A sports-car maker needs an air-cooled engine oil cooler behind an opening in the car's nose. Driving speed alone supplies the air. The engine's pump drives the oil at 2 to 6 bar and 90 to 130 °C, with cold-start peaks of 10 bar. Stones, water and road salt reach the cooler. Body vibration and heat growth must not strain it. Production is 20,000 a year.

Positions are in mm from the middle of the air opening: x to the right looking along the airflow, y with the air, z up.

- **Body, left:** a horizontal ledge at z = 16, with M6 bolts at (x, y) = (-186.5, 7) and (-188, -9).
- **Body, right:** a vertical face at x = 171.5, with M6 bolts at (y, z) = (-65, -1) and (-65, -87).
- **Oil lines:** both arrive from the front at the right-hand end, with M22 x 1.5 male adapters to DIN 3852-1 and 22 x 27 sealing rings.
- **Air duct:** its plain lip, 2 to 2.5 thick, slides on from behind without tools. One ST4.8 tapping screw, driven downward at x = 0, y = 35, then locks it.

| Target | Limit |
|---|---|
| Heat rejected, oil 120 °C, air 30 °C at 0.13 kg/s | at least 3 kW |
| Oil pressure without yielding or leaking | 10 bar |
| Oil passage, narrowest place | at least 75 mm² |
| Full thread in each port | at least 12 mm |
| Distance between port axes | at least 40 mm |
| Room with fixings, x by y by z | 420 x 135 x 155 mm |
| Dry mass with fixings | at most 1.2 kg |
| Body position error taken up along x | ±2 mm |
| Downward load at the duct screw | 200 N |
| Line load on the ports, along x | 200 N |

# The design

**What the brief asks of the metal**

Ten bar is 1 MPa. On a tank opening of 51 x 64.5 mm it pushes with 51 × 64.5 × 1 = 3.3 kN. The oil side must therefore be tied together and permanently sealed. The lines, the duct and the body each load the cooler from a different side.

**Getting oil in and out at one end**

1. *Two passes.* A single pass would put one port at the left, and its line would have to cross the whole 305 mm cooler. I use six flat tubes and a partition in the right-hand tank. Oil runs left through three tubes, turns in the return tank and comes back through the other three.

2. *Welded aluminium tanks.* Crimped tanks on a gasket would need a long seal held against 3.3 kN in hot oil. Drawn tanks, butt welded to the headers' rims, need no seal. Both walls are flush inside. Headers are 4 mm clad 3003 brazing sheet; tanks are 3.5 mm 5052-H32.

3. *Tank wall.* I treat the end wall as a clamped 51 x 64.5 plate: 0.40 × 1 × 51² / 3.5² = 85 MPa. The metal keeps 90 MPa beside a weld. At 3 mm the same sum gives 116 MPa.

**Moving 3 kW with a limited air stream**

4. *Tubes and turbulators.* The tubes are 48 x 3.5 mm with 0.5 walls, at a pitch of 10. A folded 0.2 foil in each mixes the oil and ties the flat walls together. Its walls stand 2.5 apart and pull with 1 × 2.5 / 0.2 = 12.5 MPa. The foil ends inside the thickness of the header floors, so the flats are tied right up to them.

5. *Offset fins.* The fins are 0.1 foil at a pitch of 1.5, with about 0.75 m² of wall area. At 0.13 kg/s the air moves at about 10 m/s between them. I estimate 150 W/m²K for fins cut into offset strips and 80 for plain ones. With a fin efficiency of 0.85, the offset fins give 150 × 0.75 × 0.85 = 96 W/K. If the oil side is no worse, the whole gives 48 W/K and about 3.6 kW. Plain fins would give about 2.7 kW and miss the target.

6. *Outer rows.* These fins are 8 mm high, against 6.5 between tubes, because a blind rivet needs 7.7 mm under the side plate while it is set. The top row is in three lengths, which leaves 8.9 mm gaps for rivet tails 4.6 across. A set tail ends 3.5 mm above the tube.

**Ports that survive welding**

7. *One forged block.* Both ports and the web between them are one 6061-T6 forging with a saddle foot. It is welded on after the furnace, which would soften it. The ports are faced and tapped after the last weld, so shrinkage cannot spoil them. Their axes are 44 apart, with 14 mm of full thread.

8. *Passage behind each port.* A notch 13 wide and 8.5 deep opens the tank wall. Its overlap with the 20.5 port bore is 93 mm², the narrowest place in the circuit.

**Holding the core without straining it**

9. *Three rubber mounts.* From cold to hot the cooler grows by 305 × 0.000023 × 100 = 0.7 mm. Rigid bolting would send that growth and the body's vibration into the welds. One mount at each end would let the core roll about the line between them, so the right end has two, 26 apart. The rubber is silicone, rated for 200 °C, because the tanks reach 130 °C.

10. *Brackets.* The left one is 2.5 mm S355, with two 11 x 7.5 slots within 7° of x. The right one is 2 mm S235, with two 6.6 holes for the body's bolts. Each carries a steel hoop round its mounts, because their rubber bond may give at a hard knock. On the mounts alone the cooler could then hang on its oil lines and tear one, with hot oil under pressure inside. The hoops stand 2.5 clear of the rubber, and the duct screw's roll takes about 2 of that. They catch the mounts' inner plates after about 3 mm, or 4 towards the right hoop's gap beside the port block. Endwise the left bracket stops the core firmly, but the right one is soft. Beside its window it has 28 mm of width, 48 from the middle of its mounts, so it bends for good at 235 × (28 × 2² / 6) / 48 = 91 N, or 7 g. I assume a knock of 30 g on 1.3 kg with oil, which is 190 N a hoop, 10 mm from its weld and spread over 20 mm of its 1.5 mm wall: 190 × 10 / (20 × 1.5² / 6) = 253 MPa, against 355 for S355.

**Catching the duct**

11. *Two spring clips and one screw.* Screws alone would not let the lip slide on without tools. Each clip has a 3.3 mm mouth for the 2.5 lip and a nose about 1.3 above the plate, so it grips a 2 mm lip too. Hardened steel cannot be welded to aluminium, so each clip has two blind rivets.

12. *Screw tab.* A 19 x 3 mm tab of 6061 carries a bought clip nut. The screw is 13 mm beyond the plate's flat: 200 × 13 / (19 × 3² / 6) = 91 MPa, against 110 beside a weld. A 2.5 mm tab would reach 131 MPa.

**Making the pieces at 20,000 a year**

- Tubes: roll-formed from clad strip and seam welded on one nose; rolled 0.2 high so that the turbulator slides in.
- Turbulators and fins: lanced and folded from 3003 foil, with an even pitch and height.
- Headers: drawn and restruck, with funnels and partition groove coined, then slotted with 0.05 of play a side.
- Tanks: drawn, trimmed and pierced; openings are cut after drawing.
- Partition: blanked from 3 mm clad sheet.
- Side plates: 1.5 mm clad sheet from a progressive die, with end tongues that lap onto the headers.
- Port block: drop forged with 3° of draft, aged to T6 and drilled.
- Mount seats: turned from 6061 bar, with a flange for the weld.
- Tab: pierced and blanked.
- Brackets: progressive die, hoops welded on, then zinc plated.
- Hoops: bent from 1.5 mm S355 strip; the left one is closed with a weld.
- Clips: formed soft from C45 strip, then hardened and zinc coated.
- Bought: rubber mounts, M6 serrated flange nuts, blind rivets and the clip nut.

**Order of assembly**

1. Slide a turbulator into each tube and size the tube down on it.
2. Stack tubes, fins and side plates in a frame, and press on the headers.
3. Expand and flare the tube ends, and push in the partition.
4. Braze the open core at about 600 °C.
5. Aside, weld the third mount seat and then the port block to the bare port tank.
6. Weld both tanks to the headers. At the port end the seam runs round the block's necks, so no bead lies under the block.
7. Weld the partition from outside through its slot in the tank. Dress that bead, then weld on the other two seats and the tab.
8. Plug the tank's notches, face and tap the ports, and drill and tap the seats. Rinse, pull the plugs, test for leaks, flush and dry.
9. Mask the ports and seats, and paint.
10. Rivet on the clips, snap on the clip nut, then fit mounts, brackets and nuts. Cap the ports.

**Check against the brief**

- Heat, 3 kW: to be tested; estimated at 3.6 kW. Driving speed alone must push the 0.13 kg/s of air through the core, and the pressure this takes is still to be worked out.
- Pressure, 10 bar: to be tested. The tank's sum is 85 against 90 MPa. I estimate 42 to 50 MPa in the tube noses, against 60 for the clad 3003 sheet, which has a copper-bearing core. Plain 3003, at 40, would not do.
- Oil passage: met, 93 mm² against at least 75.
- Port thread: met, 14 mm against at least 12.
- Port spacing: met, 44 mm against at least 40.
- Room, 420 x 135 x 155 mm: met, about 377 x 119 x 136 mm over brackets, studs and clips.
- Mass: met, 1.04 kg against at most 1.2.
- Position error, ±2 mm: met; an M6 bolt has ±2.5 mm along each left slot.
- Duct screw, 200 N: the tab holds by calculation; the mounts are to be tested. I estimate that the core rolls 7°.
- Line load, 200 N: to be tested through mounts and brackets. The right bracket is a flat 2 mm plate that gives along x, so the left one must carry most of this load.
- Torn mounts: to be tested with the rubber cut through. The hoops' sum is 253 against 355 MPa. A push to the right stays open: with the left rubber torn, more than 91 N bends the right bracket, and the left plate leaves its hoop after 5 mm. The 200 N line load alone exceeds that, so the right bracket needs a flanged edge before release; the model has none yet. The test must include this push.
- Vibration and heat growth: not shown. The mounts' resonance, the force from the 0.7 mm of growth and the fatigue of brackets and welds must be worked out, then tested on a shaker with hot oil.
- Stones, water and salt: not shown. The fins are thin foil with only a mist of paint, and zinc-coated clips sit on aluminium. Both need stone and salt-spray tests.

**Weak spots I accept**

- The partition's two short edges stand 0.1 mm off the tank walls, unwelded. About 1% of the oil slips past.
- Welding the port necks may heat the nearest tube joint to an estimated 520 to 545 °C, and its braze melts at 577 °C. The first cores must be sectioned there.
- An unset rivet has 10 mm of room, so longer ones must not be bought.

design.py (build123d, millimetres) builds the pieces and their assembly, and ends with product, the parts list, where each made piece names the folder of its shop programs. Its other words: bodies: what moves as one, the first standing still; joins: how the copies of a body hold; flexible: thin and springy; order: each copy with the way it comes from, and how far; stands: false if it is held, hung or bolted down; mounted: what a wall, door or bench holds; set: formed after fitting; part_of: the larger machine; yearly: how many are made in a year; spec: the ratings, loads, sizes and flows of such a product.

FILE: design.py
"""Air-cooled engine oil cooler: a brazed two-pass core with welded tanks, on three rubber mounts and steel brackets."""
from math import atan, cos, degrees, pi, radians, sin, tan

from build123d import *


# Core. Places are measured from its middle: x along the tubes, y with the air, z up the stack.
TUBES, TUBE_PITCH = 6, 10
TUBE_L, TUBE_W, TUBE_H = 273, 48, 3.5
TUBE_WALL = 0.5
TUBE_SIZING = 0.2  # a tube is rolled this much higher, and sized down on its turbulator
FLARE, FLARE_L = 0.4, 1  # its ends are expanded in the headers' slots and flared behind them
TUBE_Z = [(i - (TUBES - 1) / 2) * TUBE_PITCH for i in range(TUBES)]
BRAZE_GAP, WELD_GAP = 0.05, 0.1  # a side

FIN_T, FIN_PITCH, FIN_W, FIN_WALLS, FIN_STRIPS = 0.1, 1.5, 45.5, 173, 5
FIN_H = TUBE_PITCH - TUBE_H
OUTER_FIN_H, OUTER_FIN_W = 8, 44  # behind the side plates' flanges; a rivet needs 7.7 while it is set
STACK_H = (TUBES - 1) * TUBE_PITCH + TUBE_H + 2 * OUTER_FIN_H  # between the side plates
FIN_L = (FIN_WALLS - 1) * FIN_PITCH
MIDDLE_FIN_WALLS, END_FIN_WALLS = 117, 23  # the top row parts at the rivet tails

# Offset-strip turbulator in each tube
TURB_T, TURB_PITCH, TURB_WALLS, TURB_L, TURB_STRIPS = 0.2, 2.5, 18, 264, 33
TURB_H = TUBE_H - 2 * TUBE_WALL

# Side plates
PLATE_T, PLATE_W, PLATE_FLANGE, PLATE_BEND = 1.5, 50, 7, 1.5
PLATE_END, MIDDLE_END = 131.2, 130.5  # where the flanges and the middle finger end
SLIT_W, SLIT_ROOT, SLIT_Y = 1.4, 126, (7.5, 19)
JOGGLE_X, JOGGLE_ANGLE = 129.5, 30
TOOL_HOLE_D, TOOL_HOLES = 4, [(-105.5, 10.5), (104.5, 0)]
TOP_Z = STACK_H / 2 + PLATE_T

# Headers and tanks, butt welded rim to rim. Their walls are sized in the soft temper, for cold peaks of 10 bar.
HEADER_X, HEADER_DEPTH = 131.5, 8
HEADER_W, HEADER_H, HEADER_CORNER = 59, 2 * TOP_Z, 12.5
TANK_X, TANK_ROUND = 152.5, 8
HEADER_T, HEADER_BEND, TANK_T = 4, 1.5, 3.5
TANK_INSET = HEADER_T - TANK_T  # the walls are flush inside
TANK_W, TANK_H, TANK_CORNER = HEADER_W - 2 * TANK_INSET, HEADER_H - 2 * TANK_INSET, HEADER_CORNER - TANK_INSET
SLOT_LEAD = 0.6  # a coined funnel leads each tube into its slot
RIM_X = HEADER_X + HEADER_DEPTH
ROOT_GAP = 0.2  # between the rims
TANK_DEPTH, BORE_W = TANK_X - RIM_X - ROOT_GAP, TANK_W - 2 * TANK_T
PARTITION_T, GROOVE = 3, 0.7  # it splits the tubes three and three, and stands in a groove in floor and rims
PARTITION_SUNK, PARTITION_CORNER = 0.5, 3  # its far edge lies in a slot of the tank, and is welded from outside

# Port block: two ports M22 x 1.5 to DIN 3852-1, faced for DIN 7603 sealing rings 22 x 27
PORT_X = 150
PORT_SPACING, PORT_PROUD = 44, 18.5
PORT_D, PORT_PITCH, PORT_CHAMFER = 22, 1.5, 0.5
PORT_THREAD_L, PORT_TAP_LEAD = 14, 1.5 * PORT_PITCH  # tapped after welding: full thread, and the tap's lead
PORT_TAP_L = PORT_THREAD_L + PORT_TAP_LEAD
PORT_DEPTH = PORT_PROUD + 2  # the bore opens through the saddle
COLLAR_D, COLLAR_L, NECK_Z, BLEND_R = 32, 11.5, 13.5, 2
NECK_D = 28
WEB_W, WEB_L, BLOCK_L, FOOT_R, DRAFT = 16, 20.5, 23.5, 4, 3
WEB_TAPER = 11  # on the core's side, so that the web's fillet and the tank's seam each have their own land
RIM_RELIEF, RIM_PLAY = 0.4, 0.2  # the necks' lips slide over the header's rim with this play, endwise and across
CLAMP_D, CLAMP_DRILL, CLAMP_THREAD_L, CLAMP_DEPTH = 6, 5, 10, 13  # M6 for a stay of the oil lines
DUCT_W, DUCT_L, DUCT_R, DUCT_Z = 8.5, 13, 4, PORT_SPACING / 2  # a notch in the tank's wall behind each port

# Duct clips, on blind rivets to ISO 15977. They grip a moulded lip 2 to 2.5 thick
CLIP_X, CLIP_W, CLIP_T, CLIP_BEND = 92, 16, 0.5, 1.2
CLIP_HEEL, CLIP_STEP_Y, CLIP_NOSE_Y, CLIP_TIP = -18, 5, 17, 21.5
CLIP_RISE, CLIP_STEP_ANGLE, CLIP_FLARE, CLIP_GAP = 3.2, 60, 25, 1.2
CLIP_LINE = [(CLIP_HEEL, CLIP_T / 2), (CLIP_STEP_Y, CLIP_T / 2),
             (CLIP_STEP_Y + CLIP_RISE / tan(radians(CLIP_STEP_ANGLE)), CLIP_T / 2 + CLIP_RISE),
             (CLIP_NOSE_Y, CLIP_T / 2 + CLIP_GAP),
             (CLIP_TIP, CLIP_T / 2 + CLIP_GAP + (CLIP_TIP - CLIP_NOSE_Y) * tan(radians(CLIP_FLARE)))]
RIVET_Y, RIVET_HOLE = (-11.5, -0.5), 3.3
RIVETS = [(x, y) for x in (-CLIP_X, CLIP_X) for y in RIVET_Y]
RIVET_D, RIVET_HEAD, RIVET_RIM, RIVET_CROWN, RIVET_BULB, MANDREL_D = 3.2, 6.7, 0.45, 1.3, 4.6, 2
RIVET_GRIP = PLATE_T + CLIP_T

# Centre tab, and its bought clip nut for an ST4.8 tapping screw to ISO 1478. Both are drawn about the screw.
TAB_Y, TAB_W, TAB_T, TAB_FOOT, TAB_END, TAB_HOLE = 35, 19, 3, -40.5, 7.2, 7.2
TAB_OUTLINE = [(-TAB_W / 2, TAB_FOOT, 1.5), (TAB_W / 2, TAB_FOOT, 1.5), (TAB_W / 2, TAB_END, 3), (-TAB_W / 2, TAB_END, 3)]
NUT_W, NUT_T, NUT_LEG, NUT_FOLD_Y, NUT_BEND, NUT_WINDOW = 15.5, 0.6, 13.2, 7.4, 1.6, 7
NUT_HOLE, BARB_D, NUT_SLIT, BARB_ANGLE = 5.2, 7, 0.3, 12  # a lanced half ring snaps into the tab's hole
NUT_PINCH, NUT_BITE = 3, 0.1  # the legs close by so many degrees, and press on the tab
PRONG_BORE, SCREW_PITCH = 3.8, 1.6
PRONG_W, PRONG_ROOT, PRONG_TIP, PRONG_RISE = 5.5, 4.8, 1.2, 0.3  # two twisted prongs are one turn of thread
NUT_LIP, NUT_LIP_ANGLE = 2.5, 30  # leads the lower leg onto the tab

# Rubber mounts with M6 studs, in blind seats. Places are (y, z); the right bracket's two keep the core from rolling.
LEFT_MOUNT, RIGHT_MOUNT = (5, -10.5), (16, -10.5)
THIRD_MOUNT = (-7, -23)  # its seat leaves 9 for two fillets beside the lower port's foot
MOUNTS = [(-1, *LEFT_MOUNT), (1, *RIGHT_MOUNT), (1, *THIRD_MOUNT)]
MOUNT_D, MOUNT_H, MOUNT_PLATE = 25, 10, 2
MOUNT_HEX_AF, MOUNT_HEX_H = 14, 3  # for a spanner
STUD_D, STUD_L, STUD_HOLE = 6, 10, 6.6
HEX_AF, HEX_H, HEX_FLANGE_D, HEX_FLANGE_T = 10, 6, 14.2, 1.1  # DIN 6923 lock nut, drawn without its teeth
SEAT_D, SEAT_L, SEAT_FLANGE_D, SEAT_FLANGE_T, SEAT_CHAMFER = 10, 18.5, 16, 4, 0.4
SEAT_DRILL, SEAT_TAP_L, SEAT_DEPTH = 5, STUD_L + 3.5, STUD_L + 5.5  # the tap's lead lies beyond the stud
SEAT_X = TANK_X + SEAT_FLANGE_T
MOUNT_X = SEAT_X + MOUNT_HEX_H
BRACKET_X = MOUNT_X + MOUNT_H

# Brackets, for M6 bolts, drawn about their studs: x against the air, y up. Corners are (x, y, radius).
LEFT_T, LEFT_BEND, LEFT_TOP, LEFT_EDGES = 2.5, 3.75, 29, (-12, 20)
LEFT_ROOT = LEFT_BEND + LEFT_T
LEFT_LEG = [(LEFT_EDGES[0], LEFT_TOP - LEFT_ROOT, 0), (-22.5, -18, 15), (16, -18, 15),
            (LEFT_EDGES[1], LEFT_TOP - LEFT_ROOT, 0)]
LEFT_FLANGE = [(LEFT_EDGES[1], LEFT_ROOT, 0), (23.5, 28.5, 4), (-8.5, 26, 5), (LEFT_EDGES[0], LEFT_ROOT, 0)]
LEFT_SLOT_L, LEFT_SLOT_W, LEFT_SLOT_ANGLE, LEFT_SLOTS = 11, 7.5, 83, [(-2, 17), (14, 18.5)]
RIGHT_T = 2
RIGHT_STUDS = [(RIGHT_MOUNT[0] - y, z - RIGHT_MOUNT[1]) for y, z in (RIGHT_MOUNT, THIRD_MOUNT)]
FOOT_X, FOOT_W, FOOT_TOP, FOOT_SPACING = 81, 18, 9.5, 86
FOOT_HOLES = [(FOOT_X, FOOT_TOP), (FOOT_X, FOOT_TOP - FOOT_SPACING)]
FOOT_END = FOOT_TOP - FOOT_SPACING - FOOT_W / 2
RIGHT_OUTLINE = [(FOOT_X + FOOT_W / 2, 24.5, 9), (57, 6, 12), (27, 6, 12), (10, 18, 12), (-17, 18, 15), (-17, -19, 20),
                 (FOOT_X - FOOT_W / 2, -50, 6), (FOOT_X - FOOT_W / 2, FOOT_END, 8),
                 (FOOT_X + FOOT_W / 2, FOOT_END, 8)]
RIGHT_WINDOW = [(50, -6, 7), (50, -30.5, 7), (75.5, -31.5, 5), (75.5, -6, 7)]
BEAD_X, BEAD_W, BEAD_H, BEADS = 82.5, 4.5, 0.5, [(-15, 27), (-56, 17)]  # (middle, length)

# Hoops on the brackets catch the mounts' inner plates if the rubber tears. The gap, in degrees, is narrower than a plate.
HOOP_R, HOOP_T, HOOP_L, HOOP_GAP = 15, 1.5, MOUNT_H + MOUNT_HEX_H, 80

CORE_Z = -RIGHT_MOUNT[1] - FOOT_END  # the right bracket's foot is the lowest point
UP = (Align.CENTER, Align.CENTER, Align.MIN)
DOWN = (Align.CENTER, Align.CENTER, Align.MAX)


def rounded(corners):
    """A flat outline from corners (x, y, radius)."""
    with BuildSketch() as shape:
        Polygon(*[corner[:2] for corner in corners], align=None)
        for x, y, radius in corners:
            if radius:
                fillet(shape.vertices().sort_by_distance((x, y, 0))[0], radius)
    return shape.sketch


def bent(points, thickness, radius):
    """The section of a strip that is bent along a centre line."""
    with BuildSketch() as section:
        with BuildLine():
            FilletPolyline(*points, radius=radius + thickness / 2)
        trace(line_width=thickness)
    return section.sketch


def folded(walls, pitch, height, thickness, length, shift=0):
    """Foil folded to a square wave along x, with its first crest on top."""
    upper, lower = [], []
    for i in range(-1, walls + 1):
        x, way = i * pitch + shift, -1 if i % 2 else 1
        upper += [(x - way * thickness / 2, z) for z in (thickness, height)[::way]]
        lower += [(x + way * thickness / 2, z) for z in (0, height - thickness)[::way]]
    with BuildPart() as wave:
        with BuildSketch(Plane.XZ):
            Polygon(*lower, *reversed(upper), align=None)
            with Locations(((walls - 1) * pitch / 2, 0)):
                Rectangle((walls - 1) * pitch + thickness, 4 * height, mode=Mode.INTERSECT)
        extrude(amount=length, dir=(0, 1, 0))
    return wave.part


def lanced(walls, pitch, height, thickness, length, strips):
    """Folded foil that is cut into strips, every second one half a pitch further on."""
    strip = length / strips
    waves = [folded(walls, pitch, height, thickness, strip, shift).solid() for shift in (0, pitch / 2)]
    with BuildPart() as fin:
        add(waves[0].fuse(*[Pos(0, i * strip) * waves[i % 2] for i in range(1, strips)], glue=True))
    return fin.part


def cup(width, height, depth, corner, bottom_radius):
    """The solid form of a drawn cup that stands on z = 0."""
    with BuildPart() as form:
        with BuildSketch():
            RectangleRounded(width, height, corner)
        extrude(amount=depth)
        fillet(form.edges().group_by(Axis.Z)[0], bottom_radius)
    return form.part


def make_tube():
    straight = TUBE_L / 2 - FLARE_L
    with BuildPart() as tube:
        for inset, mode in ((0, Mode.ADD), (2 * TUBE_WALL, Mode.SUBTRACT)):
            for x, flare in ((-TUBE_L / 2, FLARE), (-straight, 0), (straight, 0), (TUBE_L / 2, FLARE)):
                with BuildSketch(Plane.YZ.offset(x)):
                    SlotOverall(TUBE_W + 2 * flare - inset, TUBE_H + 2 * flare - inset)
            loft(ruled=True, mode=mode)
    return tube.part


def make_turbulator():
    return lanced(TURB_WALLS, TURB_PITCH, TURB_H, TURB_T, TURB_L, TURB_STRIPS)


def make_air_fin():
    return lanced(FIN_WALLS, FIN_PITCH, FIN_H, FIN_T, FIN_W, FIN_STRIPS)


def make_bottom_fin():
    return lanced(FIN_WALLS, FIN_PITCH, OUTER_FIN_H, FIN_T, OUTER_FIN_W, FIN_STRIPS)


def make_middle_fin():
    return lanced(MIDDLE_FIN_WALLS, FIN_PITCH, OUTER_FIN_H, FIN_T, OUTER_FIN_W, FIN_STRIPS)


def make_end_fin():
    return lanced(END_FIN_WALLS, FIN_PITCH, OUTER_FIN_H, FIN_T, OUTER_FIN_W, FIN_STRIPS)


def channel_line():
    y, z = (PLATE_W - PLATE_T) / 2, PLATE_T / 2
    return [(-y, PLATE_T - PLATE_FLANGE), (-y, z), (y, z), (y, PLATE_T - PLATE_FLANGE)]


def tongue_line():
    z, run = PLATE_T / 2, PLATE_T / tan(radians(JOGGLE_ANGLE))
    return [(SLIT_ROOT, z), (JOGGLE_X, z), (JOGGLE_X + run, z + PLATE_T), (RIM_X, z + PLATE_T)]


def make_side_plate():
    """A channel. At each end two tongues, freed by slits, step up onto the header's rim."""
    inner, outer = SLIT_Y
    with BuildPart() as plate:
        with BuildSketch(Plane.YZ):
            add(bent(channel_line(), PLATE_T, PLATE_BEND))
        extrude(amount=PLATE_END)
        with BuildSketch():
            with Locations((SLIT_ROOT, 0)):
                Rectangle(PLATE_END - SLIT_ROOT, 2 * outer + SLIT_W, align=(Align.MIN, Align.CENTER))
                Rectangle(MIDDLE_END - SLIT_ROOT, 2 * inner - SLIT_W, align=(Align.MIN, Align.CENTER), mode=Mode.SUBTRACT)
        extrude(amount=PLATE_T, mode=Mode.SUBTRACT)
        with BuildSketch(Plane.XZ.offset((inner + outer) / 2), Plane.XZ.offset(-(inner + outer) / 2)):
            add(bent(tongue_line(), PLATE_T, PLATE_BEND))
        extrude(amount=(outer - inner - SLIT_W) / 2, both=True)
        mirror(about=Plane.YZ)
        with Locations(*TOOL_HOLES):
            Hole(TOOL_HOLE_D / 2)
        with Locations(*RIVETS):
            Hole(RIVET_HOLE / 2)
    return plate.part


def slot_funnels():
    """What the header's die coins round the slots, on the core's side."""
    with BuildPart() as funnels:
        with BuildSketch():
            with Locations(*[(0, z) for z in TUBE_Z]):
                SlotOverall(TUBE_W + 2 * (BRAZE_GAP + SLOT_LEAD), TUBE_H + 2 * (BRAZE_GAP + SLOT_LEAD))
        extrude(amount=SLOT_LEAD, taper=45)
    return funnels.part


def partition_groove(height=HEADER_DEPTH):
    """What the header's punch coins across the floor and up both rims."""
    side, floor, bend = BORE_W / 2 + GROOVE, HEADER_T - GROOVE, HEADER_BEND + GROOVE
    with BuildPart() as groove:
        with BuildSketch(Plane.XZ):
            add(rounded([(-side, floor, bend), (side, floor, bend), (side, height, 0), (-side, height, 0)]))
        extrude(amount=PARTITION_T / 2 + BRAZE_GAP, both=True)
    return groove.part


def make_header():
    with BuildPart() as header:
        add(cup(HEADER_W, HEADER_H, HEADER_DEPTH, HEADER_CORNER, HEADER_BEND + HEADER_T))
        offset(amount=-HEADER_T, openings=header.faces().sort_by(Axis.Z)[-1])
        add([slot_funnels(), partition_groove()], mode=Mode.SUBTRACT)
        with BuildSketch():
            with Locations(*[(0, z) for z in TUBE_Z]):
                SlotOverall(TUBE_W + 2 * BRAZE_GAP, TUBE_H + 2 * BRAZE_GAP)
        extrude(amount=HEADER_DEPTH, mode=Mode.SUBTRACT)
    return header.part


def seat_holes(end):
    """Where the seats lie on the left (-1) or right (1) tank."""
    return [(-way * y, z) for way, y, z in MOUNTS if way == end]


def tank_shell(end):
    with BuildPart() as shell:
        add(cup(TANK_W, TANK_H, TANK_DEPTH, TANK_CORNER, TANK_ROUND))
        offset(amount=-TANK_T, openings=shell.faces().sort_by(Axis.Z)[-1])
        with Locations(*seat_holes(end)):
            Hole(SEAT_D / 2 + WELD_GAP)
    return shell.part


def make_return_tank():
    return tank_shell(-1)


def make_port_tank():
    with BuildPart() as tank:
        add(tank_shell(1))
        Box(BORE_W, PARTITION_T + 2 * WELD_GAP, TANK_ROUND, align=UP, mode=Mode.SUBTRACT)
        with BuildSketch(Plane.YZ.offset(TANK_W / 2)):
            with Locations((-DUCT_Z, TANK_DEPTH), (DUCT_Z, TANK_DEPTH)):
                RectangleRounded(DUCT_L, 2 * DUCT_W, DUCT_R)
        extrude(amount=-TANK_ROUND, mode=Mode.SUBTRACT)
    return tank.part


def partition_outline():
    """From the floor of the header's groove: two ears in the rims, then the tank's inner width."""
    floor = HEADER_X + HEADER_T - GROOVE
    ear, side, step = BORE_W / 2 + GROOVE - BRAZE_GAP, BORE_W / 2 - WELD_GAP, RIM_X - floor - 2 * WELD_GAP
    half = [(ear, 0, HEADER_BEND + GROOVE), (ear, step, 0), (side, step, 0),
            (side, TANK_X - PARTITION_SUNK - floor, PARTITION_CORNER)]
    return half + [(-x, y, r) for x, y, r in reversed(half)]


def make_partition():
    with BuildPart() as partition:
        with BuildSketch():
            add(rounded(partition_outline()))
        extrude(amount=PARTITION_T)
    return partition.part


def port_forging(stock=0):
    """Two necked bosses and the web between them, with stock on the face. The foot is a saddle over tank and header."""
    slope, taper, middle = tan(radians(DRAFT)), tan(radians(WEB_TAPER)), -PORT_PROUD - TANK_W / 2
    with BuildPart() as boss:
        with BuildSketch(Plane.XZ):
            add(rounded([(0, stock, 0), (0, -BLOCK_L, 0), (NECK_D / 2 - (BLOCK_L - NECK_Z) * slope, -BLOCK_L, FOOT_R),
                         (NECK_D / 2, -NECK_Z, BLEND_R), (COLLAR_D / 2 - COLLAR_L * slope, -COLLAR_L, 2 * BLEND_R),
                         (COLLAR_D / 2 + stock * slope, stock, 0)]))
        revolve(axis=Axis.Z)
    with BuildPart() as forging:
        with BuildSketch(Plane.YZ):  # the web is bevelled outside, which opens its root to the torch
            add(rounded([(-WEB_W / 2 - stock * taper, stock, 0), (-WEB_W / 2 + WEB_L * taper, -WEB_L, 0), (0, -WEB_L, 0),
                         (WEB_W / 2 - NECK_Z * slope, -NECK_Z, FOOT_R), (WEB_W / 2 + stock * slope, stock, 0)]))
        extrude(amount=PORT_SPACING / 2, both=True)
        with Locations((-PORT_SPACING / 2, 0), (PORT_SPACING / 2, 0)):
            add(boss.part)
        with Locations(Plane((0, TANK_X - PORT_X, middle), x_dir=(0, 0, 1), z_dir=(0, -1, 0))):
            add(cup(TANK_W, TANK_H, TANK_DEPTH, TANK_CORNER, TANK_ROUND), mode=Mode.SUBTRACT)
        with Locations(Plane((0, HEADER_X - PORT_X - RIM_PLAY, middle), x_dir=(0, 0, 1), z_dir=(0, 1, 0))):
            add(cup(HEADER_W + 2 * RIM_PLAY, HEADER_H + 2 * RIM_PLAY, RIM_PLAY + HEADER_DEPTH + RIM_RELIEF,
                    HEADER_CORNER + RIM_PLAY, HEADER_BEND + HEADER_T + RIM_PLAY), mode=Mode.SUBTRACT)
    return forging.part


def make_port_block():
    with BuildPart() as block:
        add(port_forging())
        with Locations((-PORT_SPACING / 2, 0), (PORT_SPACING / 2, 0)):
            CounterSinkHole(PORT_D / 2, PORT_D / 2 + PORT_CHAMFER, PORT_TAP_L, 90)
            Hole((PORT_D - PORT_PITCH) / 2, PORT_DEPTH)
        Hole(CLAMP_D / 2, CLAMP_THREAD_L)
        Hole(CLAMP_DRILL / 2, CLAMP_DEPTH)
    return block.part


def make_mount_seat():
    with BuildPart() as seat:
        Cylinder(SEAT_D / 2, SEAT_L, align=DOWN)
        Cylinder(SEAT_FLANGE_D / 2, SEAT_FLANGE_T, align=DOWN)
        ends = seat.edges().filter_by(GeomType.CIRCLE).group_by(Axis.Z)
        chamfer(ends[0] + ends[-1], SEAT_CHAMFER)
        CounterSinkHole(STUD_D / 2, STUD_D / 2 + SEAT_CHAMFER, SEAT_TAP_L, 90)
        Hole(SEAT_DRILL / 2, SEAT_DEPTH)
    return seat.part


def make_tab():
    with BuildPart() as tab:
        with BuildSketch():
            add(rounded(TAB_OUTLINE))
            Circle(TAB_HOLE / 2, mode=Mode.SUBTRACT)
        extrude(amount=TAB_T)
    return tab.part


def make_spring_clip():
    with BuildPart() as clip:
        with BuildSketch(Plane.YZ):
            add(bent(CLIP_LINE, CLIP_T, CLIP_BEND))
        extrude(amount=CLIP_W / 2, both=True)
        with Locations(*[(0, y) for y in RIVET_Y]):
            Hole(RIVET_HOLE / 2)
    return clip.part

def lower_leg_line():
    y, z, angle = NUT_FOLD_Y + NUT_LEG, NUT_T / 2, radians(NUT_LIP_ANGLE)
    return [(NUT_FOLD_Y, z), (y, z), (y + NUT_LIP * cos(angle), z + NUT_LIP * sin(angle))]

def make_clip_nut():
    """The upper leg lies on z = 0; the lower one is folded back under it."""
    fold = Axis((0, NUT_FOLD_Y, -NUT_BEND), (-1, 0, 0))
    leg = (Align.CENTER, Align.MAX, Align.MIN)
    screw_y, lead_angle = 2 * NUT_FOLD_Y, degrees(atan(SCREW_PITCH / (pi * PRONG_BORE)))
    reach = (PRONG_ROOT - PRONG_TIP) / (PRONG_ROOT - PRONG_BORE / 2)  # the prongs meet the screw's helix at their bore
    with BuildPart() as lower:
        with BuildSketch(Plane.YZ):
            add(bent(lower_leg_line(), NUT_T, NUT_BEND))
        extrude(amount=NUT_W / 2, both=True)
        with Locations((0, screw_y)):
            Box(PRONG_W + 2 * NUT_SLIT, 2 * PRONG_ROOT, NUT_T, align=UP, mode=Mode.SUBTRACT)
        for way, rise in ((-1, PRONG_RISE), (1, PRONG_RISE + SCREW_PITCH / 2)):
            for y, z, twist in ((PRONG_ROOT, 0, 0), (PRONG_TIP, rise * reach, -way * lead_angle * reach)):
                with BuildSketch(Plane.XZ.offset(-screw_y - way * y)):
                    with Locations((0, z + NUT_T / 2)):
                        Rectangle(PRONG_W, NUT_T, rotation=twist)
            loft(ruled=True)
        with Locations((0, screw_y)):
            Hole(PRONG_BORE / 2)
    with BuildPart() as barb:
        Cylinder(BARB_D / 2, NUT_T, arc_size=180, align=None)
    with BuildPart() as nut:
        with Locations((0, NUT_FOLD_Y)):
            Box(NUT_W, NUT_LEG, NUT_T, align=leg)
        Cylinder(BARB_D / 2 + NUT_SLIT, NUT_T, arc_size=180, align=None, mode=Mode.SUBTRACT)
        add(barb.part.rotate(Axis((0, 0, NUT_T), (1, 0, 0)), -BARB_ANGLE))
        Hole(NUT_HOLE / 2)
        with BuildSketch(Plane.XZ.offset(-NUT_FOLD_Y)):
            Rectangle(NUT_W, NUT_T, align=(Align.CENTER, Align.MIN))
            Rectangle(NUT_WINDOW, NUT_T, align=(Align.CENTER, Align.MIN), mode=Mode.SUBTRACT)
        revolve(axis=fold, revolution_arc=180 + NUT_PINCH)
        add(lower.part.rotate(fold, 180 + NUT_PINCH))
    return nut.part


def make_left_bracket():
    with BuildPart() as bracket:
        with BuildSketch():
            add(rounded(LEFT_LEG))
            Circle(STUD_HOLE / 2, mode=Mode.SUBTRACT)
        extrude(amount=LEFT_T)
        revolve(bracket.faces().sort_by(Axis.Y)[-1], Axis((0, LEFT_TOP - LEFT_ROOT, LEFT_ROOT), (1, 0, 0)), 90)
        with BuildSketch(Plane.XZ.offset(-LEFT_TOP)):
            add(rounded(LEFT_FLANGE))
            with Locations(*LEFT_SLOTS):
                SlotOverall(LEFT_SLOT_L, LEFT_SLOT_W, rotation=LEFT_SLOT_ANGLE, mode=Mode.SUBTRACT)
        extrude(amount=LEFT_T)
    return bracket.part


def make_right_bracket():
    with BuildPart() as bracket:
        with BuildSketch():
            add(rounded(RIGHT_OUTLINE))
            add(rounded(RIGHT_WINDOW), mode=Mode.SUBTRACT)
            with Locations(*RIGHT_STUDS, *FOOT_HOLES):
                Circle(STUD_HOLE / 2, mode=Mode.SUBTRACT)
        extrude(amount=RIGHT_T)
        for z, mode in ((RIGHT_T, Mode.ADD), (0, Mode.SUBTRACT)):  # beads that stiffen the foot
            with BuildSketch(Plane.XY.offset(z)):
                for y, length in BEADS:
                    with Locations((BEAD_X, y)):
                        SlotOverall(length + 2 * BEAD_H, BEAD_W + 2 * BEAD_H, rotation=90)
            extrude(amount=BEAD_H, taper=45, mode=mode)
    return bracket.part


def make_left_hoop():
    with BuildPart() as hoop:
        Cylinder(HOOP_R + HOOP_T, HOOP_L, align=UP)
        Hole(HOOP_R)
    return hoop.part


def make_right_hoop():
    """It runs round both mounts, and is open towards the port block."""
    x, y = RIGHT_STUDS[1]
    spread, reach = (x ** 2 + y ** 2) ** 0.5, 2 * HOOP_R
    rise = reach * tan(radians(HOOP_GAP / 2))
    with BuildPart() as hoop:
        with BuildSketch():
            with Locations((x / 2, y / 2)):
                for radius, mode in ((HOOP_R + HOOP_T, Mode.ADD), (HOOP_R, Mode.SUBTRACT)):
                    SlotOverall(spread + 2 * radius, 2 * radius, rotation=degrees(atan(y / x)), mode=mode)
            Polygon((x, y), (x + reach, y - rise), (x + reach, y + rise), align=None, mode=Mode.SUBTRACT)
        extrude(amount=HOOP_L)
    return hoop.part


def make_mount_plate(hexagon=0):
    """A plate with its stud; the inner one stands on a hexagon of this height."""
    with BuildPart() as plate:
        with Locations((0, 0, hexagon)):
            Cylinder(MOUNT_D / 2 - 0.3, MOUNT_PLATE, align=UP)
        if hexagon:
            with BuildSketch():
                RegularPolygon(MOUNT_HEX_AF / 2, 6, major_radius=False)
            extrude(amount=hexagon)
        Cylinder(STUD_D / 2, STUD_L, align=DOWN)
        chamfer(plate.faces().sort_by(Axis.Z)[0].edges(), 0.7)
    return plate.part


def make_mount_rubber():
    with BuildPart() as rubber:
        Cylinder(MOUNT_D / 2, MOUNT_H - 2 * MOUNT_PLATE)
    return rubber.part


def make_nut():
    with BuildPart() as nut:
        with BuildSketch():
            RegularPolygon(HEX_AF / 2, 6, major_radius=False)
        extrude(amount=HEX_H)
        Cylinder(HEX_FLANGE_D / 2, HEX_FLANGE_T, align=UP)
        with Locations((0, 0, HEX_FLANGE_T)):
            Cone(HEX_FLANGE_D / 2, STUD_D / 2, 0.22 * (HEX_FLANGE_D - STUD_D), align=UP)
        Hole(STUD_D / 2)
    return nut.part


def make_rivet():
    bore, back, rim = MANDREL_D / 2, -RIVET_GRIP, (RIVET_HEAD / 2, RIVET_RIM)
    tail = (0.54 * RIVET_D, back - RIVET_D)
    with BuildPart() as rivet:
        with BuildSketch(Plane.XZ):
            with BuildLine():
                Polyline(rim, (RIVET_HEAD / 2, 0), (RIVET_D / 2, 0), (RIVET_D / 2, back))
                Spline((RIVET_D / 2, back), (RIVET_BULB / 2, back - 0.4 * RIVET_D), tail, tangents=((1, 0), (-0.2, -1)))
                Polyline(tail, (bore, tail[1]), (bore, RIVET_CROWN))
                ThreePointArc((bore, RIVET_CROWN), (0.32 * RIVET_HEAD, RIVET_RIM + 0.72 * (RIVET_CROWN - RIVET_RIM)), rim)
            make_face()
        revolve(axis=Axis.Z)
        with Locations((0, 0, tail[1])):  # the mandrel's stub, broken off inside the head
            Cylinder(bore, 0.3 * RIVET_CROWN - tail[1], align=UP)
            Cylinder(0.46 * RIVET_D, 0.4 * RIVET_D, align=DOWN)
    return rivet.part


def at(x=0, y=0, z=0):
    """A place, measured from the middle of the core."""
    return Pos(x, y, CORE_Z + z)


def facing(way, x, y=0, z=0):
    """A place whose z axis points along the core, to the right (1) or to the left (-1)."""
    return at(x, y, z) * Plane((0, 0, 0), x_dir=(0, way, 0), z_dir=(way, 0, 0)).location


def on_mounts(x):
    """Places on the mounts' axes, x from the middle, that point outward."""
    return [facing(way, way * x, y, z) for way, y, z in MOUNTS]


def fin_at(x, z, width=OUTER_FIN_W):
    return at(x, -width / 2, z)


if __name__ == "__main__":
    tube, turbulator, air_fin, end_fin = make_tube(), make_turbulator(), make_air_fin(), make_end_fin()
    side_plate, header, seat, clip = make_side_plate(), make_header(), make_mount_seat(), make_spring_clip()
    rivet, nut = make_rivet(), make_nut()
    inner_plate, outer_plate, mount_rubber = make_mount_plate(MOUNT_HEX_H), make_mount_plate(), make_mount_rubber()
    top_row = STACK_H / 2 - OUTER_FIN_H
    turb_x, turb_y = TURB_L / 2, -(TURB_WALLS - 1) * TURB_PITCH / 2
    port_place = Plane((0, 0, 0), x_dir=(0, 0, -1), z_dir=(0, -1, 0)).location
    assembly = Compound(children=[
        at(z=STACK_H / 2) * side_plate,  # Side plate-1
        at(z=-STACK_H / 2) * Rot(180, 0, 0) * side_plate,  # Side plate-2
        *[at(z=z) * tube for z in TUBE_Z],  # Tube
        *[at(turb_x, turb_y, z - TURB_H / 2) * Rot(0, 0, 90) * turbulator for z in TUBE_Z],  # Turbulator
        fin_at(-FIN_L / 2, -STACK_H / 2) * make_bottom_fin(),  # Bottom fin-1
        *[fin_at(-FIN_L / 2, z + TUBE_H / 2, FIN_W) * air_fin for z in TUBE_Z[:-1]],  # Air fin
        fin_at(-(MIDDLE_FIN_WALLS - 1) * FIN_PITCH / 2, top_row) * make_middle_fin(),  # Middle fin-1
        *[fin_at(x, top_row) * end_fin for x in (-FIN_L / 2, FIN_L / 2 - (END_FIN_WALLS - 1) * FIN_PITCH)],  # End fin
        *[facing(way, way * HEADER_X) * header for way in (-1, 1)],  # Header
        facing(1, -TANK_X) * make_return_tank(),  # Return tank-1
        facing(-1, TANK_X) * make_port_tank(),  # Port tank-1
        at(HEADER_X + HEADER_T - GROOVE, 0, -PARTITION_T / 2) * Rot(0, 0, -90) * make_partition(),  # Partition-1
        at(PORT_X, -TANK_W / 2 - PORT_PROUD) * port_place * make_port_block(),  # Port block-1
        *[place * seat for place in on_mounts(SEAT_X)],  # Mount seat
        at(0, TAB_Y, TOP_Z) * make_tab(),  # Tab-1
        at(0, TAB_Y, TOP_Z + TAB_T - NUT_BITE) * Rot(NUT_PINCH / 2, 0, 0) * make_clip_nut(),  # Clip nut-1
        *[at(x, 0, TOP_Z) * clip for x in (-CLIP_X, CLIP_X)],  # Spring clip
        *[at(x, y, TOP_Z + CLIP_T) * rivet for x, y in RIVETS],  # Rivet
        *[place * inner_plate for place in on_mounts(SEAT_X)],  # Mount inner plate
        *[place * mount_rubber for place in on_mounts(MOUNT_X + MOUNT_H / 2)],  # Mount rubber
        *[place * Rot(180, 0, 0) * outer_plate for place in on_mounts(BRACKET_X)],  # Mount outer plate
        facing(-1, -BRACKET_X, *LEFT_MOUNT) * make_left_bracket(),  # Left bracket-1
        facing(-1, BRACKET_X + RIGHT_T, *RIGHT_MOUNT) * make_right_bracket(),  # Right bracket-1
        facing(1, -BRACKET_X, *LEFT_MOUNT) * make_left_hoop(),  # Left hoop-1
        facing(-1, BRACKET_X, *RIGHT_MOUNT) * make_right_hoop(),  # Right hoop-1
        *[place * Pos(0, 0, t) * nut for place, t in zip(on_mounts(BRACKET_X), (LEFT_T, RIGHT_T, RIGHT_T))],  # Nut
    ])

CLAD = "aluminium 3003 brazing sheet, Cu-bearing core"
TANK_SHEET, ALLOY = "aluminium 5052-H32", "aluminium 6061-T6"  # welded on after the braze; 90 and 110 MPa beside a weld
FOIL, LEFT_STEEL, RIGHT_STEEL = "aluminium 3003-H14", "structural steel S355", "mild steel S235"
PAINT, DULL_ZINC = "#2b2e34 paint", "#6c6f70 zinc steel"
FIN_FINISH = "#34332f"  # the core is sprayed whole; only a mist reaches the fins, on their edges
SPRING_STRIP = "steel C45"
MOUNT = "rubber buffer mount 25 x 13 M6 with hexagon 14, two studs 10 mm, silicone 60 Shore A for 200 C"
CLIP_NUT = "U-clip speed nut for ST4.8 screw, panel 2.5 to 3.2, with retaining ring, zinc flake"
BLIND_RIVET = "blind rivet 3.2 x 6, dome, aluminium, grip 1.5 to 3.5"
STUD = {"bought": MOUNT, "material": "zinc steel", "finish": "zinc steel", "grams": 9.5,
        "threads": [{"male": True, "d": STUD_D, "pitch": 1, "from": [0, 0, 0], "to": [0, 0, -STUD_L]}]}
ROWS = range(1, TUBES + 1)
FINS_UNDER = ["Bottom fin-1", *[f"Air fin-{i}" for i in ROWS[:-1]]]  # the row under each tube
TOP_FINS = ["End fin-1", "Middle fin-1", "End fin-2"]
ENDS = [(1, -1, "Return tank-1", "Left", [1]), (2, 1, "Port tank-1", "Right", [2, 3])]  # with their mounts


def put(*copies, way=(0, 0, 1), travel=30):
    return {"put": list(copies), "from": list(way), "travel": travel}


product = {
    "name": "Engine oil cooler",
    "yearly": 20000,
    "part_of": "car",
    "stands": False,
    "mounted": ["Left bracket-1", "Right bracket-1"],
    "pieces": {
        "Side plate": {"folder": "side_plate", "material": CLAD, "finish": PAINT},
        "Tube": {"folder": "tube", "material": CLAD, "finish": PAINT, "set": True},
        "Turbulator": {"folder": "turbulator", "material": FOIL, "finish": "aluminium"},
        "Air fin": {"folder": "air_fin", "material": FOIL, "finish": FIN_FINISH},
        "Bottom fin": {"folder": "bottom_fin", "material": FOIL, "finish": FIN_FINISH},
        "Middle fin": {"folder": "middle_fin", "material": FOIL, "finish": FIN_FINISH},
        "End fin": {"folder": "end_fin", "material": FOIL, "finish": FIN_FINISH},
        "Header": {"folder": "header", "material": CLAD, "finish": PAINT},
        "Return tank": {"folder": "return_tank", "material": TANK_SHEET, "finish": PAINT},
        "Port tank": {"folder": "port_tank", "material": TANK_SHEET, "finish": PAINT},
        "Partition": {"folder": "partition", "material": CLAD, "finish": "aluminium"},
        "Port block": {"folder": "port_block", "material": ALLOY, "finish": PAINT},
        "Mount seat": {"folder": "mount_seat", "material": ALLOY, "finish": PAINT,
                       "threads": [{"male": False, "d": STUD_D, "pitch": 1, "from": [0, 0, 0], "to": [0, 0, -SEAT_TAP_L]}]},
        "Tab": {"folder": "tab", "material": ALLOY, "finish": PAINT},
        "Clip nut": {"bought": CLIP_NUT, "material": "spring steel", "finish": DULL_ZINC, "grams": 2.2, "flexible": True},
        "Spring clip": {"folder": "spring_clip", "material": SPRING_STRIP, "finish": DULL_ZINC, "flexible": True},
        "Left bracket": {"folder": "left_bracket", "material": LEFT_STEEL, "finish": DULL_ZINC},
        "Right bracket": {"folder": "right_bracket", "material": RIGHT_STEEL, "finish": DULL_ZINC},
        "Left hoop": {"folder": "left_hoop", "material": LEFT_STEEL, "finish": DULL_ZINC},
        "Right hoop": {"folder": "right_hoop", "material": LEFT_STEEL, "finish": DULL_ZINC},
        "Rivet": {"bought": BLIND_RIVET, "material": "aluminium AlMg3.5", "finish": "aluminium", "grams": 0.34,
                  "set": True},  # one solid with the stub of its steel mandrel
        "Mount inner plate": {**STUD, "grams": 13.5},
        "Mount rubber": {"bought": MOUNT, "material": "silicone", "finish": "black rubber", "grams": 3.4},
        "Mount outer plate": STUD,
        "Nut": {"bought": "serrated flange nut M6, class 8, zinc plated, DIN 6923", "material": "steel, class 8",
                "finish": "zinc steel", "grams": 3.8,
                "threads": [{"male": False, "d": STUD_D, "pitch": 1, "from": [0, 0, 0], "to": [0, 0, HEX_H]}]},
    },
    "bodies": {"cooler": []},
    "joins": [
        *[[f"Turbulator-{i}", f"Tube-{i}", "braze"] for i in ROWS],
        *[[fin, f"Tube-{i}", "braze"] for i, fin in zip(ROWS, FINS_UNDER)],
        *[[fin, f"Tube-{i - 1}" if i > 1 else "Side plate-2", "braze"] for i, fin in zip(ROWS, FINS_UNDER)],
        *[[fin, other, "braze"] for fin in TOP_FINS for other in (f"Tube-{TUBES}", "Side plate-1")],
        *[[f"Tube-{i}", f"Header-{n}", "braze"] for i in ROWS for n in (1, 2)],
        *[[f"Side plate-{i}", f"Header-{n}", "braze"] for i in (1, 2) for n in (1, 2)],
        ["Partition-1", "Header-2", "braze"],
        # TIG with 4043 rod, after the furnace: oil-tight all round, and along both sides of the tab. Beads aren't drawn
        *[[tank, f"Header-{n}", "weld"] for n, _, tank, _, _ in ENDS],
        *[[tank, f"Mount seat-{i}", "weld"] for _, _, tank, _, mounts in ENDS for i in mounts],
        ["Partition-1", "Port tank-1", "weld"],
        ["Port block-1", "Port tank-1", "weld"],
        ["Port block-1", "Header-2", "weld"],
        ["Tab-1", "Side plate-1", "weld"],
        ["Clip nut-1", "Tab-1", "snap"],
        *[[f"{side} hoop-1", f"{side} bracket-1", "weld"] for *_, side, _ in ENDS],  # steel on steel, before plating
    ],
    "order": [
        # Each tube takes its turbulator with play, and is then sized.
        *[{"group": f"tube {i}", "steps": [{"put": [f"Tube-{i}"]}, put(f"Turbulator-{i}", way=(1, 0, 0), travel=TUBE_L + 20)]}
          for i in ROWS],
        {"group": "core", "steps": [  # stacked in a frame, its tube ends flared, and brazed
            {"put": ["Side plate-2"]},
            *[put(copy) for i, fin in zip(ROWS, FINS_UNDER) for copy in (fin, f"@tube {i}")],
            put(*TOP_FINS),
            put("Side plate-1"),
            *[put(f"Header-{n}", way=(way, 0, 0)) for n, way, *_ in ENDS],
            put("Partition-1", way=(1, 0, 0)),
        ]},
        {"group": "port end", "steps": [  # welded aside, so that the block's saddle sits on the bare tank
            {"put": ["Port tank-1"]},
            put("Mount seat-3", way=(1, 0, 0)),
            put("Port block-1", way=(0, -1, 0)),
        ]},
        *[{"group": f"{side} support", "steps": [  # welded and plated aside
            {"put": [f"{side} bracket-1"]},
            put(f"{side} hoop-1", way=(-way, 0, 0)),
        ]} for _, way, _, side, _ in ENDS],
        {"put": ["@core"]},
        *[put(copy, way=(-1, 0, 0)) for copy in ("Return tank-1", "Mount seat-1")],
        # The seam to the header leaves the rim at each neck and runs round its lip: no bead lies under the block.
        *[put(copy, way=(1, 0, 0)) for copy in ("@port end", "Mount seat-2")],
        put("Tab-1"),
        put("Spring clip-1", "Spring clip-2"),
        put(*[f"Rivet-{i + 1}" for i in range(len(RIVETS))]),
        put("Clip nut-1", way=(0, 1, 0)),
        *[put(*copies, way=(way, 0, 0)) for _, way, _, side, mounts in ENDS for copies in (
            *[[f"Mount inner plate-{i}", f"Mount rubber-{i}", f"Mount outer plate-{i}"] for i in mounts],
            [f"@{side} support"], [f"Nut-{i}" for i in mounts])],
    ],
    "spec": {
        "grams": 1040,
        "mates": [["Port block-1", "M22x1.5"]],
        "loads": [*[{"in": copy, "bar": 10} for copy in ("Port tank-1", "Return tank-1", "Tube-1")],
                  {"on": "Tab-1", "newtons": 200, "way": [0, 0, -1], "at": [0, TAB_Y, CORE_Z + TOP_Z + TAB_T]},
                  {"on": "Port block-1", "newtons": 200, "way": [1, 0, 0]}],
        "flows": [{"of": "oil", "bar": 10,
                   "in": [PORT_X, -TANK_W / 2 - PORT_PROUD + 3, CORE_Z - PORT_SPACING / 2],
                   "out": [PORT_X, -TANK_W / 2 - PORT_PROUD + 3, CORE_Z + PORT_SPACING / 2]}],
    },
}
